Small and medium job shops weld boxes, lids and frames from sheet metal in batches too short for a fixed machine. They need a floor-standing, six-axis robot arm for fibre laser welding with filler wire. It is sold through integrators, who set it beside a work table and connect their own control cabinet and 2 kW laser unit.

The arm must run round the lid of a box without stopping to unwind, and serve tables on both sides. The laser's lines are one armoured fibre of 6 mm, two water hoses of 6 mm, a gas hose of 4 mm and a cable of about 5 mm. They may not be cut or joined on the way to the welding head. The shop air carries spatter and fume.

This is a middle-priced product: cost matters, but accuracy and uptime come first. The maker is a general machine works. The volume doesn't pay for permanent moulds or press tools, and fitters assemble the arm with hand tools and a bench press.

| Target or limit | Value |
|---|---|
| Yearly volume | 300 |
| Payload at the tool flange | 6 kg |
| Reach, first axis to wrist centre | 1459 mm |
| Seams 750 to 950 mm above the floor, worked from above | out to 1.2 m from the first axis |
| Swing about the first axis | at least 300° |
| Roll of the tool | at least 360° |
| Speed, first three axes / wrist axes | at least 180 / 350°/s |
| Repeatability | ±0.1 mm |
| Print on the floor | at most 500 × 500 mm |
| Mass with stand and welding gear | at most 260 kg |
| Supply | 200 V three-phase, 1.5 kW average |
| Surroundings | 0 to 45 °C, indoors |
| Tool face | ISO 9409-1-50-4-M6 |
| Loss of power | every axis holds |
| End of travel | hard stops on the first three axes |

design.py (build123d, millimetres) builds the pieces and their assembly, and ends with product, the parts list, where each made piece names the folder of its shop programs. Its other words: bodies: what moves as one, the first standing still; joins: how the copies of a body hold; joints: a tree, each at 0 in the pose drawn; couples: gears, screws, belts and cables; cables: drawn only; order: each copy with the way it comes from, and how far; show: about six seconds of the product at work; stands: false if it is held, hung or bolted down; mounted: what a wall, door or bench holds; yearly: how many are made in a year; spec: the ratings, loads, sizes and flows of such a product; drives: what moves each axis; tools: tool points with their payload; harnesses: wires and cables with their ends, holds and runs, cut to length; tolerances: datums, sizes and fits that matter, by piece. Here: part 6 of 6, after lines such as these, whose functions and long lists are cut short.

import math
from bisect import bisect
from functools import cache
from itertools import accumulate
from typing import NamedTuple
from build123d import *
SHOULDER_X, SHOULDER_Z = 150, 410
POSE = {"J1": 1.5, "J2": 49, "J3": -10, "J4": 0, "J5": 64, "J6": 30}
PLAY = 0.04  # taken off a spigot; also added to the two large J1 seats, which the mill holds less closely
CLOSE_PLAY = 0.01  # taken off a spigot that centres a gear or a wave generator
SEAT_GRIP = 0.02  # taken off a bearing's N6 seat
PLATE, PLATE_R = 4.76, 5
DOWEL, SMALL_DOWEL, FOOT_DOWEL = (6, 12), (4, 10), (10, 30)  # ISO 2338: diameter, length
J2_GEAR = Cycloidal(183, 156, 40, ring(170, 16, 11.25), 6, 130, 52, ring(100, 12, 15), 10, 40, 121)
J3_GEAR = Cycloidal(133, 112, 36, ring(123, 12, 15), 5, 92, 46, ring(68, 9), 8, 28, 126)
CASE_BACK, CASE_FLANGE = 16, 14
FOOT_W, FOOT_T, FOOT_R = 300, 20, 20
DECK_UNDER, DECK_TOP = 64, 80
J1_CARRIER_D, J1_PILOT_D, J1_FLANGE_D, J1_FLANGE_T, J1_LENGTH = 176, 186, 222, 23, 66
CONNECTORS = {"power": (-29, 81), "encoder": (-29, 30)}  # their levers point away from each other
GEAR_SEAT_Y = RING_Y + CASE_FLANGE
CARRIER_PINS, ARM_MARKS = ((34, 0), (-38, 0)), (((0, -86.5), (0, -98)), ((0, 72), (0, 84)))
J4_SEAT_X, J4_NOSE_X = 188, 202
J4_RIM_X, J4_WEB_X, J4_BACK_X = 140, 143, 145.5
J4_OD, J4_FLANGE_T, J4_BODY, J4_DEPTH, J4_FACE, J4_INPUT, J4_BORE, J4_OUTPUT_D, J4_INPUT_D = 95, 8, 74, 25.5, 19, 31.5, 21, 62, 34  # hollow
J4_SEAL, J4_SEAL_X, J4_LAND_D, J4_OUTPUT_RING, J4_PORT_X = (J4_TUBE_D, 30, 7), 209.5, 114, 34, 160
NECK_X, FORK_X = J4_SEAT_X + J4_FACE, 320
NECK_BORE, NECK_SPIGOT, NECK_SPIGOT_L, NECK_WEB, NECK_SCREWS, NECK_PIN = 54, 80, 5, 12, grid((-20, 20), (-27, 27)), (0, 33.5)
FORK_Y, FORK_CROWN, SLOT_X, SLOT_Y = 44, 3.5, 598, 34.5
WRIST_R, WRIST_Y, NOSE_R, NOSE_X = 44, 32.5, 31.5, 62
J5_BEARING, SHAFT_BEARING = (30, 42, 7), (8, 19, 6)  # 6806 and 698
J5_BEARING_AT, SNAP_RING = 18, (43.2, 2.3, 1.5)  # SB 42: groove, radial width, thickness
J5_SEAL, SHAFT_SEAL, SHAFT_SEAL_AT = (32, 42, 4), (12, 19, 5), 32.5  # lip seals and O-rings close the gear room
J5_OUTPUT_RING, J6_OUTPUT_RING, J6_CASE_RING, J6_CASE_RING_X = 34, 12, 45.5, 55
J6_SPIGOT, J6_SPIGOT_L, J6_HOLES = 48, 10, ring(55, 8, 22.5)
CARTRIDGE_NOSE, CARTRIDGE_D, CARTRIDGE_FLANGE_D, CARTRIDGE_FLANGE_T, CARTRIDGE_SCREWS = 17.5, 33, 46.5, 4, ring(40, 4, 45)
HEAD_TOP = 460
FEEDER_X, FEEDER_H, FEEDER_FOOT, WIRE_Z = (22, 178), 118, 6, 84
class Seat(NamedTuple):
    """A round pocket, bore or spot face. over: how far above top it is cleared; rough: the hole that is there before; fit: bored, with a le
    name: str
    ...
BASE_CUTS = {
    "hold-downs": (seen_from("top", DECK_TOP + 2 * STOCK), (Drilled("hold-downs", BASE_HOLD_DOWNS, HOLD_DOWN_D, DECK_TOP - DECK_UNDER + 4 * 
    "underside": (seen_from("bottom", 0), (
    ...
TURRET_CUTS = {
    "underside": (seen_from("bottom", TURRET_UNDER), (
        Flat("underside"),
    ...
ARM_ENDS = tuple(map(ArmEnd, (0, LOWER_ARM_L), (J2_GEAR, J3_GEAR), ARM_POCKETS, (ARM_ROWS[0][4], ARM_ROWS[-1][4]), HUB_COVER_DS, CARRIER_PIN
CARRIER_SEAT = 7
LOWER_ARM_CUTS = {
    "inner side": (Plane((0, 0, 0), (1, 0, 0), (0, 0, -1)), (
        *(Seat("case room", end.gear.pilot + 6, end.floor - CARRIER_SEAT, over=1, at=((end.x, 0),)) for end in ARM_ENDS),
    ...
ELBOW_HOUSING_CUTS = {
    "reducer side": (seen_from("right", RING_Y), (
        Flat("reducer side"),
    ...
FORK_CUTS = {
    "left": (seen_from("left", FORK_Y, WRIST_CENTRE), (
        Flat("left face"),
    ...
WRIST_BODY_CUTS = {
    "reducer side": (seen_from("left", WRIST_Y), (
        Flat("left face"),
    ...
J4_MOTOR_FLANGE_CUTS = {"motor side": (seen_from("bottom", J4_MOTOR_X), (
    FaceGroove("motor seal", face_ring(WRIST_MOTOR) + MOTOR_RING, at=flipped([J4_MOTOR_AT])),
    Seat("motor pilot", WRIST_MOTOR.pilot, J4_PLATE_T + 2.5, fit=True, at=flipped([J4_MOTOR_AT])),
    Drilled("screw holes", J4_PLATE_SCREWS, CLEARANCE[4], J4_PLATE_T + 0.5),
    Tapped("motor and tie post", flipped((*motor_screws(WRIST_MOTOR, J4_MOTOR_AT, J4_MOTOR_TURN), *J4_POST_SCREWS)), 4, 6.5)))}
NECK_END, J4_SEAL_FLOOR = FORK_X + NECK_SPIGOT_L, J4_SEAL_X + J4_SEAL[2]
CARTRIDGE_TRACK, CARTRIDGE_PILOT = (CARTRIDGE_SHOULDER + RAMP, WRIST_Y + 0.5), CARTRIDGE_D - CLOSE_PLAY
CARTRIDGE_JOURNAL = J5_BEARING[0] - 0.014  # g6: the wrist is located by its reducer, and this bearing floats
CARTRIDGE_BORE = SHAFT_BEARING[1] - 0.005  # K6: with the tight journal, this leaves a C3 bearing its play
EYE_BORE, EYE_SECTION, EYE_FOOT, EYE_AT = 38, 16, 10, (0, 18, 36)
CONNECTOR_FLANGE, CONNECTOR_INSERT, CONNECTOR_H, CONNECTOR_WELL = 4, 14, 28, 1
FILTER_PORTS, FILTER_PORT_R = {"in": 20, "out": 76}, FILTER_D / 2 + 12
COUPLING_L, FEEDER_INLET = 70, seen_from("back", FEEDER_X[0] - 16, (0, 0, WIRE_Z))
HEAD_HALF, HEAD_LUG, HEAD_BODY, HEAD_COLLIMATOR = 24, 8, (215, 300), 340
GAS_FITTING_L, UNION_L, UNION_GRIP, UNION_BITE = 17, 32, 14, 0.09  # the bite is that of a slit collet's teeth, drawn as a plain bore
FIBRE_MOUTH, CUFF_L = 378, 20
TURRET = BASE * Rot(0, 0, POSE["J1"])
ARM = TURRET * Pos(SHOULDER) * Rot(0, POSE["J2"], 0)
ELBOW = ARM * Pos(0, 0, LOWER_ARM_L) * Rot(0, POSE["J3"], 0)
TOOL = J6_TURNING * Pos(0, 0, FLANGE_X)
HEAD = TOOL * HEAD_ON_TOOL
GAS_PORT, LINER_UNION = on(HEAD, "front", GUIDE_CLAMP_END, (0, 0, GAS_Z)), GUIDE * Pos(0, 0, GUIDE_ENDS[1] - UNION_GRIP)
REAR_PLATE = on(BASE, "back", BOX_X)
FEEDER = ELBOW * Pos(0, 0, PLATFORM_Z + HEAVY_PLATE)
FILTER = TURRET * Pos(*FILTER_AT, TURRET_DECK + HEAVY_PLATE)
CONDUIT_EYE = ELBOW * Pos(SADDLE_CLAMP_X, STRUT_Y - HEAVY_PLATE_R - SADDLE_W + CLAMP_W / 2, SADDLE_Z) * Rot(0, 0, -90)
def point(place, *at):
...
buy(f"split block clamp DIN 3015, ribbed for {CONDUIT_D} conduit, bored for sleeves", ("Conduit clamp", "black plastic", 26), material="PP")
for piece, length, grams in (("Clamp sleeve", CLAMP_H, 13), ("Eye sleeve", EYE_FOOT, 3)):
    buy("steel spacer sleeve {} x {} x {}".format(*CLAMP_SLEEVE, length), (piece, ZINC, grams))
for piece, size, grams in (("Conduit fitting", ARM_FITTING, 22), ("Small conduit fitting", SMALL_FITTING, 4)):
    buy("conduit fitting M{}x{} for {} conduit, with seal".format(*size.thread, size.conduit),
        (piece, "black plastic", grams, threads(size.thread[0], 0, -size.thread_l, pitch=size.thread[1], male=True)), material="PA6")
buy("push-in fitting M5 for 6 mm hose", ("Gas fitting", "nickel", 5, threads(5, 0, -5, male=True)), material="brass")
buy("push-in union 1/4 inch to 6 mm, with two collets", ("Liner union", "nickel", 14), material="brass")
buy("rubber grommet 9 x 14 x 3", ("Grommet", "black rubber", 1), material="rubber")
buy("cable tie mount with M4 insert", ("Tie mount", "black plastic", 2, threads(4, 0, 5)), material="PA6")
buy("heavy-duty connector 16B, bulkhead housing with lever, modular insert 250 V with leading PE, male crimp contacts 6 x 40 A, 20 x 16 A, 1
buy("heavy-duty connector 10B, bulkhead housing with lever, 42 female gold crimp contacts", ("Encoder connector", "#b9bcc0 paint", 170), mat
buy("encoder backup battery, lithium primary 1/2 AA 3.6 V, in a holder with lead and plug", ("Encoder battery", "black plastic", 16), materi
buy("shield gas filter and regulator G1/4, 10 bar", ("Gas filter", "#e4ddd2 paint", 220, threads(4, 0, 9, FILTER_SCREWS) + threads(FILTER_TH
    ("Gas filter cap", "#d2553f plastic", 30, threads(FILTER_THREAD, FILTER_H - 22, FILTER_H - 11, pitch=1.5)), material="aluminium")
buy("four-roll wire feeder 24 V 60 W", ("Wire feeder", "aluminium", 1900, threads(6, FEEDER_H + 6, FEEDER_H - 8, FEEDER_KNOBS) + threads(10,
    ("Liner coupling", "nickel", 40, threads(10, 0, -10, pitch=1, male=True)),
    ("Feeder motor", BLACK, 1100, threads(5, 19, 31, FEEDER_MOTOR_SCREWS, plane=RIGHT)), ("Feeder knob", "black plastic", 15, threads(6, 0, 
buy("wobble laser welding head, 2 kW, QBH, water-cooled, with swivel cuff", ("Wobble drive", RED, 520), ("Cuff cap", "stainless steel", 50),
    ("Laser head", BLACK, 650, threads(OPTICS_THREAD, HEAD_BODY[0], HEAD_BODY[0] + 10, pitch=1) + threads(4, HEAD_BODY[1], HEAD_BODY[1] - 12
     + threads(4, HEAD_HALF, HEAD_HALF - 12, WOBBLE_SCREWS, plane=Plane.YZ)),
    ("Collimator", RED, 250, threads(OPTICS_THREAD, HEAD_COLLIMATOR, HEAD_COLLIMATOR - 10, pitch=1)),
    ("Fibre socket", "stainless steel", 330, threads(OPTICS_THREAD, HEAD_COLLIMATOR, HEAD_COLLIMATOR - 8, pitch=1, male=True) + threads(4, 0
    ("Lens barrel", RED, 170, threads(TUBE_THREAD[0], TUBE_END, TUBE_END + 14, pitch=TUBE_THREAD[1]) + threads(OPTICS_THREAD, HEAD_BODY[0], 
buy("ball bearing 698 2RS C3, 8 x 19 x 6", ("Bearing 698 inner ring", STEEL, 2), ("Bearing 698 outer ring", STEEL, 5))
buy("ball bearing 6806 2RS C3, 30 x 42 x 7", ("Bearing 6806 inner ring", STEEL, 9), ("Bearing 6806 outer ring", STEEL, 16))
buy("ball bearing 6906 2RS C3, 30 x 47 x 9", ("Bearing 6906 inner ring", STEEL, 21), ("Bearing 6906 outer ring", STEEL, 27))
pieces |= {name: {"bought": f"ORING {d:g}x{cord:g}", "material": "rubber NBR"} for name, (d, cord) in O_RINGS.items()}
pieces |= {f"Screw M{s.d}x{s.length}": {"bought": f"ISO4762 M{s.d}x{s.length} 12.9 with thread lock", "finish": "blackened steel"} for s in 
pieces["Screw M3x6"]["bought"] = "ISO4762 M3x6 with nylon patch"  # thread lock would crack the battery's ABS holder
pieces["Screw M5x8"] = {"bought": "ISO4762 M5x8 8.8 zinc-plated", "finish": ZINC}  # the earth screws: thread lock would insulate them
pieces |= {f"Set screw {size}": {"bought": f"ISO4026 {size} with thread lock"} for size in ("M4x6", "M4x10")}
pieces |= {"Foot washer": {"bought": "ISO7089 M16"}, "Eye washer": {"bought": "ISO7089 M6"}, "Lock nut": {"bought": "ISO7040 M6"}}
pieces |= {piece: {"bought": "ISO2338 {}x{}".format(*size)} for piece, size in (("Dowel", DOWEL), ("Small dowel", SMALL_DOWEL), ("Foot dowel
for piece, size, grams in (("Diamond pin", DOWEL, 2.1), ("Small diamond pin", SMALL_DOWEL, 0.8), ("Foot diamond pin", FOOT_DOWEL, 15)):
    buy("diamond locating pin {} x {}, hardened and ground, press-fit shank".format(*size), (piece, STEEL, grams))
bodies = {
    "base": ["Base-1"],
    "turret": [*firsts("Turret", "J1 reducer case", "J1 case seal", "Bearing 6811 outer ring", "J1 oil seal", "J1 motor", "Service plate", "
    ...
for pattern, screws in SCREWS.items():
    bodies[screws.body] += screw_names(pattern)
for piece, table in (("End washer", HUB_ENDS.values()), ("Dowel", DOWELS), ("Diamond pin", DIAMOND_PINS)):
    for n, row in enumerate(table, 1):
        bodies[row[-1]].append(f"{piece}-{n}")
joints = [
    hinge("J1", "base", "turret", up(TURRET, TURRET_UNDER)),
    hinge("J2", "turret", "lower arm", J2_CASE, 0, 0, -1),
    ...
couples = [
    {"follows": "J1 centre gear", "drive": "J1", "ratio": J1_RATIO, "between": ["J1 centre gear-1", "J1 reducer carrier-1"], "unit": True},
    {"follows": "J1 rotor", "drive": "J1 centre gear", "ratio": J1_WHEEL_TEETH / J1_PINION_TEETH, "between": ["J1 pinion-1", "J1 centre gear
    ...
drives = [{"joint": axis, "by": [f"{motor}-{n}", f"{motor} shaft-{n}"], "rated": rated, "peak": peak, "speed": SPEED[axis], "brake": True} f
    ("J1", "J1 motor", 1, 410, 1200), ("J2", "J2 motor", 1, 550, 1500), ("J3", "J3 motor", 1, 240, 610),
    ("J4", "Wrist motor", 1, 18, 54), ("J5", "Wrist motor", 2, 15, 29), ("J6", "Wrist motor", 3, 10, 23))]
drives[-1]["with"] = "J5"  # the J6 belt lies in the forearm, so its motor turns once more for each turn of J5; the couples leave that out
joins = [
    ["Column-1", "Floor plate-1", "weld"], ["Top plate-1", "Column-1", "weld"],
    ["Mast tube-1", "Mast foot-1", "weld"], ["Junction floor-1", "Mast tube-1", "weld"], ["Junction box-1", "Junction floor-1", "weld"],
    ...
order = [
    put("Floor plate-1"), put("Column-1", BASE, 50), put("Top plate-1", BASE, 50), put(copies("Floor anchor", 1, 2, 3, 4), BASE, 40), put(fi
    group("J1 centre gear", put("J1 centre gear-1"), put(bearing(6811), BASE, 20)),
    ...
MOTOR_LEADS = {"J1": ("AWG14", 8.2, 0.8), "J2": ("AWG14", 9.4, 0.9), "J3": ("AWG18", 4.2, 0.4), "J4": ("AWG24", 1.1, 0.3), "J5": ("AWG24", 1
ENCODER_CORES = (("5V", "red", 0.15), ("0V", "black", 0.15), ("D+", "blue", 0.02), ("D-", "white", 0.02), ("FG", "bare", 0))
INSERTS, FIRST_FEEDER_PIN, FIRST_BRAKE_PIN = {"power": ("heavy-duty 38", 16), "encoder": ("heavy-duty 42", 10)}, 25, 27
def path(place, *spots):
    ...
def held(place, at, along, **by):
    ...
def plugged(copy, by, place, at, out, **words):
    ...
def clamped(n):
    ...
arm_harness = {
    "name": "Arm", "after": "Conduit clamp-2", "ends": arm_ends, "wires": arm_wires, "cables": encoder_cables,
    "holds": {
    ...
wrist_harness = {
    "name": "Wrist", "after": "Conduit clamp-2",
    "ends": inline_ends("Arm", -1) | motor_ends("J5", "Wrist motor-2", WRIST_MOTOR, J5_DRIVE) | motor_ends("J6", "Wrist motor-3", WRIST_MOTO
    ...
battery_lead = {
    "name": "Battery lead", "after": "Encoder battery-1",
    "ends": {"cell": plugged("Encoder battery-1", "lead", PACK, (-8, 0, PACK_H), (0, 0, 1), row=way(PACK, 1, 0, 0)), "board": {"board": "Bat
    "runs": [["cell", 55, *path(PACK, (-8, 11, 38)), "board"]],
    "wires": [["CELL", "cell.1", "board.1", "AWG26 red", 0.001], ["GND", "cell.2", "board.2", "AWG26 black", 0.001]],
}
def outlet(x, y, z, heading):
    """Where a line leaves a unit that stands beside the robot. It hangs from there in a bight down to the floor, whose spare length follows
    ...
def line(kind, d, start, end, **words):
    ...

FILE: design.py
# The process conduit comes up from its bight on the floor, is clamped on the lower arm, slides in the eye on the saddle, and hangs in a free loop to the head.
# The clamps grip only its skin, which turns in the head's swivel cuff. Fibre, hoses and cable fill under half of its bore, and nothing ties them or branches from them
# between the laser unit and the head, so that all of their 4.1 m takes the twist of J4 and J6: 93 degrees a metre.
process_conduit = {
    "name": "Process", "after": screw_names("head")[0],
    "ends": {"laser unit": outlet(-1000, 520, 300, -30),
             "head": plugged("Fibre socket-1", "fitting", HEAD, (0, 0, FIBRE_MOUTH), (0, 0, 1)),  # a QBH bayonet plug, which passes the eye before the hoses do
             "flow": plugged("Collimator-1", "fitting", HEAD, (-8, HEAD_HALF, 322), (0, 1, 0)),
             "return": plugged("Collimator-1", "fitting", HEAD, (10, HEAD_HALF, 322), (0, 1, 0)),
             "purge": plugged("Laser head-1", "fitting", HEAD, (0, -HEAD_HALF, 280), (0, -1, 0)),
             "wobble": plugged("Wobble drive-1", "M12 8", HEAD, (HEAD_HALF + 22, -22, 300), (0, -1, 0))},
    "holds": {"arm low": clamped(4), "arm high": clamped(5), "cuff": held(HEAD, (0, 0, HEAD_TOP - CUFF_L / 2), (0, 0, 1), by="Fibre socket-1")},
    "runs": [{"via": ["laser unit", 2080, [-560, 290, 15], [-410, 166, 24], *path(TURRET, (24, -235, -355), (146, -235, -136), (209, -235, 80), (257, -240, 283)),
                      "arm low", 131, "arm high", 1860, *path(ARM, (-30, -243, 526)), *path(ELBOW, (65, -150, 197), (150, -120, 330), (240, -100, 436)),
                      *path(CONDUIT_EYE * Pos(*EYE_AT), (0, -30, 0), (0, 0, 0), (0, 30, 0)), *path(ELBOW, (450, -115, 468), (482, -170, 428), (458, -190, 355), (450, -170, 175)), *path(HEAD, (0, 0, 590)), "cuff"], "cover": "conduit 21"},
             ["cuff", 72, "head"],
             ["cuff", 200, *path(HEAD, (-5, 22, 408), (-8, 74, 360)), "flow"],
             ["cuff", 200, *path(HEAD, (5, 22, 408), (10, 74, 360)), "return"],
             ["cuff", 240, *path(HEAD, (-4, -22, 408), (0, -78, 330)), "purge"],
             ["cuff", 255, *path(HEAD, (4, -22, 408), (36, -112, 350)), "wobble"]],
    "cables": [line("laser fibre in armour", 6, "laser unit", "head"), line("red PU hose 6x4", 6, "laser unit", "flow"), line("red PU hose 6x4", 6, "laser unit", "return"),
               line("white PU hose 4x2.5", 4, "laser unit", "purge"), line("6x0.25 screened robot cable", 5.2, "laser unit", "wobble", amps=2)],
}

gas_supply = {
    "name": "Gas supply",
    "ends": {"gas valve": outlet(-420, 950, 400, -30), "filter": plugged("Gas filter-1", "fitting", FILTER, (-FILTER_PORT_R, 0, FILTER_PORTS["in"]), (-1, 0, 0))},
    "runs": [["gas valve", 1560, [-160, 760, 40], *path(TURRET, (-520, -30, -480), (-400, 0, -280), (-385, -20, 60), (-340, -55, 195)), "filter"]],
    "cables": [line("orange PU hose 8x5", 8, "gas valve", "filter")],
}

filtered_gas = {
    "name": "Filtered gas",
    "ends": {"laser unit": outlet(-700, 800, 400, -30), "filter": plugged("Gas filter-1", "fitting", FILTER, (-FILTER_PORT_R, 0, FILTER_PORTS["out"]), (-1, 0, 0))},
    "runs": [["laser unit", 1720, [-420, 680, 60], *path(TURRET, (-560, -180, -480), (-420, -60, -280), (-405, -50, 80), (-350, -62, 245)), "filter"]],
    "cables": [line("black PU hose 8x5", 8, "laser unit", "filter")],
}

nozzle_gas = {
    "name": "Nozzle gas",
    "ends": {"head": plugged("Laser head-1", "fitting", HEAD, (-8, HEAD_HALF, 256), (0, 1, 0)), "tube": plugged("Gas fitting-1", "fitting", GAS_PORT, (0, 0, GAS_FITTING_L), (0, 0, 1))},
    "runs": [["head", 295, *path(HEAD, (12, 66, 220), (64, 34, 115), (70, 6, 72)), "tube"]],
    "cables": [line("white PU hose 6x4", 6, "head", "tube")],
}

controller_cables = [{
    "name": f"{name.title()} cable",
    "ends": {"robot": plugged(f"{name.title()} connector-1", INSERTS[name][0], REAR_PLATE, (*CONNECTORS[name], PLATE + CONNECTOR_H - CONNECTOR_WELL), (0, 0, 1), row=way(REAR_PLATE, 1, 0, 0), amps=INSERTS[name][1]),
             "controller": {"by": "open", "at": [-380, y, d / 2 + 1], "out": [1, -0.2, 0]}},
    "runs": [["robot", length, [x, reach, 420], [x - 20, reach + 20, 170], [x - 110, y - 150, 20], "controller"]],
    "cables": [line(kind, d, "robot", "controller", amps=amps)],
} for name, kind, d, amps, x, reach, y, length in (("power", "7x4 + 26x1.5 screened hybrid motor cable", 25, MOTOR_LEADS["J2"][1], 70, 580, 850, 1160),
                                                   ("encoder", "24x0.25 cable in six screened quads", 14, ENCODER_CORES[0][2], 10, 520, 780, 1010))]
harnesses = [arm_harness, wrist_harness, battery_lead, *controller_cables, process_conduit, gas_supply, filtered_gas, nozzle_gas]


def led(body, place, at, along):
    return [body, point(place, *at), way(place, *along)]


# Bowden liners of the filler wire: to the feeder, and from there to the wire guide
cables = [
    {"d": 10, "finish": "black rubber", "through": [
        ["base", [-560, 250, 6], [1, -0.5, 0]], led("turret", TURRET, (60, -262, -345), (0.6, 0, 1)), led("turret", TURRET, (285, -268, 285), (0.2, 0, 1)),
        led("lower arm", ARM, (-124, -250, 228), (-0.1, 0.2, 1)), led("lower arm", ARM, (-185, -150, 305), (-0.8, 0.6, -0.2)),
        led("lower arm", ARM, (-430, -130, 147), (-1, 0, -0.55)), led("lower arm", ARM, (-600, -130, 90), (-1, 0, 0.5)), led("elbow", ELBOW, (-460, -90, -30), (0.72, 0.16, 0.7)),
        led("elbow", ELBOW, (-244, -30, 166), (0.8, 0.2, 0.6)), led("elbow", FEEDER, (FEEDER_X[0] - 16 - COUPLING_L, 0, WIRE_Z), (1, 0, 0))]},
    {"d": 6, "finish": "#cfcac4 plastic", "through": [
        led("elbow", FEEDER, (FEEDER_X[1] + 16, 0, WIRE_Z), (1, 0, 0)), led("elbow", ELBOW, (565, -20, 372), (1, -0.2, 0.25)), led("elbow", ELBOW, (645, -55, 310), (0.1, -0.25, -1)),
        led("elbow", ELBOW, (650, -95, 150), (0.15, -0.15, -1)), led("flange", HEAD, (-56, 45, 330), (0, 0, -1)), led("flange", LINER_UNION, (0, 0, UNION_L), (0, 0, -1))]},
]

AXES = tuple(POSE)

show = [{"move": dict(zip(AXES, angles)), "seconds": seconds, "steady": welding} for angles, seconds, welding in (
    ((13.5, 2.5, -4, -8.5, 2.5, -40), 1.2, True), ((19, -21.5, 37, -21.5, -28, -125), 1.2, True), ((-6, -25.5, 43, 23.5, -33.5, -205), 1.2, True),
    ((-30, -40, 30, 16, -10, -100), 1.1, False), ((0, 0, 0, 0, 0, 0), 1.3, False))]


# ---- Tolerances

N6 = {42: (-0.028, -0.012)}


def press_band(size):
    """N6 of a bearing's outside, about its seat as drawn."""
    return [round(limit + SEAT_GRIP, 3) for limit in N6[size[1]]]


def round_face(at, d, size, position=None, ra=1.6):
    """A datum has no position."""
    return {"at": list(at), "d": d, "size": size, "ra": ra, **({"position": position} if position else {})}


def registers(setups, close=None):
    """The bores that locate reducers, motors and bearings. close: band and position of those that set a gear's mesh or hold a bearing."""
    return [round_face(point(plane.location, *at, cut.top - cut.depth / 2), cut.d, *(close or {}).get(cut.name, ("H7", 0.1)))
            for plane, cuts in setups.values() for cut in cuts if isinstance(cut, Seat) and cut.fit for at in cut.at]


def drawing(seat, register, *features):
    """seat, register: a point on datum A and on datum B."""
    return {"general": "ISO 2768-mK", "datums": [list(seat), list(register)], "features": list(features)}


# Datum B is the reducer's seat, so that a position is a coaxiality: J2's input is bored within 0.03 of its axis, and the input bearings of J3 and J6 within 0.015.
# J4's centre distance is held to 0.08 with the play of both registers.
tolerances = {
    "Base": drawing((FOOT_W / 2 - 8, 0, 0), ((J1_CARRIER_D + PLAY) / 2, 0, DECK_TOP + 1), *registers(BASE_CUTS)),
    "Turret": drawing((SHOULDER_X + J2_GEAR.od / 2 - 2, GEAR_SEAT_Y, SHOULDER_Z), (SHOULDER_X + J2_GEAR.pilot / 2, GEAR_SEAT_Y + CASE_BACK / 2, SHOULDER_Z),
                      *registers({"J2": TURRET_CUTS["reducer side"]}, {"reducer seat": ("H7",), "motor pilot": ("H7", 0.055)}),
                      # J1's two seats are finished in one set-up, and so are coaxial within 0.03
                      *registers({name: TURRET_CUTS[name] for name in ("underside", "deck")},
                                 {"reducer seat": ("H7", 0.06), "motor pilot": ("H7", 0.06), "bearing seat": ("H6", 0.06)})),
    "Lower arm": drawing((0, CARRIER_PINS[0][0], ARM_ENDS[0].floor), (J2_GEAR.carrier / 2, 0, ARM_ENDS[0].floor - CARRIER_SEAT / 2), *registers(LOWER_ARM_CUTS)),
    "Elbow housing": drawing((J3_GEAR.od / 2 - 2, GEAR_SEAT_Y, 0), (J3_GEAR.pilot / 2, GEAR_SEAT_Y + CASE_BACK / 2, 0),
                             *registers(ELBOW_HOUSING_CUTS, {"reducer seat": ("H7",), "input bore": ("H6", 0.03), "motor pilot": ("H7", 0.04)})),
    "Fork": drawing((FORK_X + NECK_SPIGOT_L, NECK_PIN[1], 0), (FORK_X + NECK_SPIGOT_L / 2, NECK_SPIGOT / 2, 0), *registers(FORK_CUTS), round_face((NECK_END + 3, *NECK_PIN), SMALL_DOWEL[0], "H7", 0.05)),
    "Forearm neck": drawing((NECK_PIN[1], 0, NECK_END), ((NECK_SPIGOT - PLAY) / 2, 0, NECK_END - 2), round_face((*NECK_PIN, NECK_END - 3), SMALL_DOWEL[0], "H7", 0.05)),
    "Wrist body": drawing((NOSE_X, NOSE_R - 2, 0), (J6_CASE_RING_X, J6_SPIGOT / 2, 0),
                          *registers(WRIST_BODY_CUTS, {"reducer seat": ("H6",), "cartridge seat": ("H6", 0.02), "output seat": ("H7", 0.03), "bearing seat": (press_band(J5_BEARING), 0.03)})),
    "Bearing cartridge": drawing((CARTRIDGE_D / 2 + 3, 0, FORK_Y), (CARTRIDGE_PILOT / 2, 0, FORK_Y - 4),
                                 round_face((0, 0, FORK_Y - 4), CARTRIDGE_PILOT, "js5", ra=0.4),
                                 *(round_face((0, 0, z), d, band, 0.01, 0.4) for z, d, band in ((SHAFT_SEAL_AT, CARTRIDGE_BORE, "JS6"), (J5_BEARING_AT + 3, CARTRIDGE_JOURNAL, "js6")))),
    "J4 gear case": drawing((J4_OD / 2 - 1, 0, J4_SEAT_X), (J4_BODY / 2, 0, J4_SEAT_X - CASE_BACK / 2), round_face((0, 0, J4_SEAT_X - J4_DEPTH / 2), J4_BODY, "H7")),
    "J4 motor flange": drawing((J4_LAND_D / 2 - 5, 0, J4_BACK_X), ((J4_BODY - CLOSE_PLAY) / 2, 0, J4_BACK_X + 1),
                               round_face((0, 0, J4_BACK_X + 1), J4_BODY - CLOSE_PLAY, "h7"), *registers(J4_MOTOR_FLANGE_CUTS, {"motor pilot": ("H7", 0.05)})),
}

ARM_KG = 150
PEDESTAL_KG, PROCESS_GEAR_KG = 60, 7  # estimates

product = {
    "name": "Six-axis laser welding robot arm",
    "yearly": 300,
    "pieces": pieces,
    "bodies": bodies,
    "joins": joins,
    "joints": joints,
    "couples": couples,
    "drives": drives,
    "tools": [{"on": "Tool flange-1", "at": point(TOOL), "payload_kg": 6}],
    "harnesses": harnesses,
    "cables": cables,
    "order": order,
    "show": show,
    "tolerances": tolerances,
    "stands": False,
    "mounted": ["Floor plate-1", *copies("Floor anchor", 1, 2, 3, 4)],
    "spec": {"grams": 1000 * (ARM_KG + PEDESTAL_KG + PROCESS_GEAR_KG), "volts": 200, "watts": 1500, "celsius": [0, 45], "mates": [["Tool flange-1", "PCD 50"]]},
}
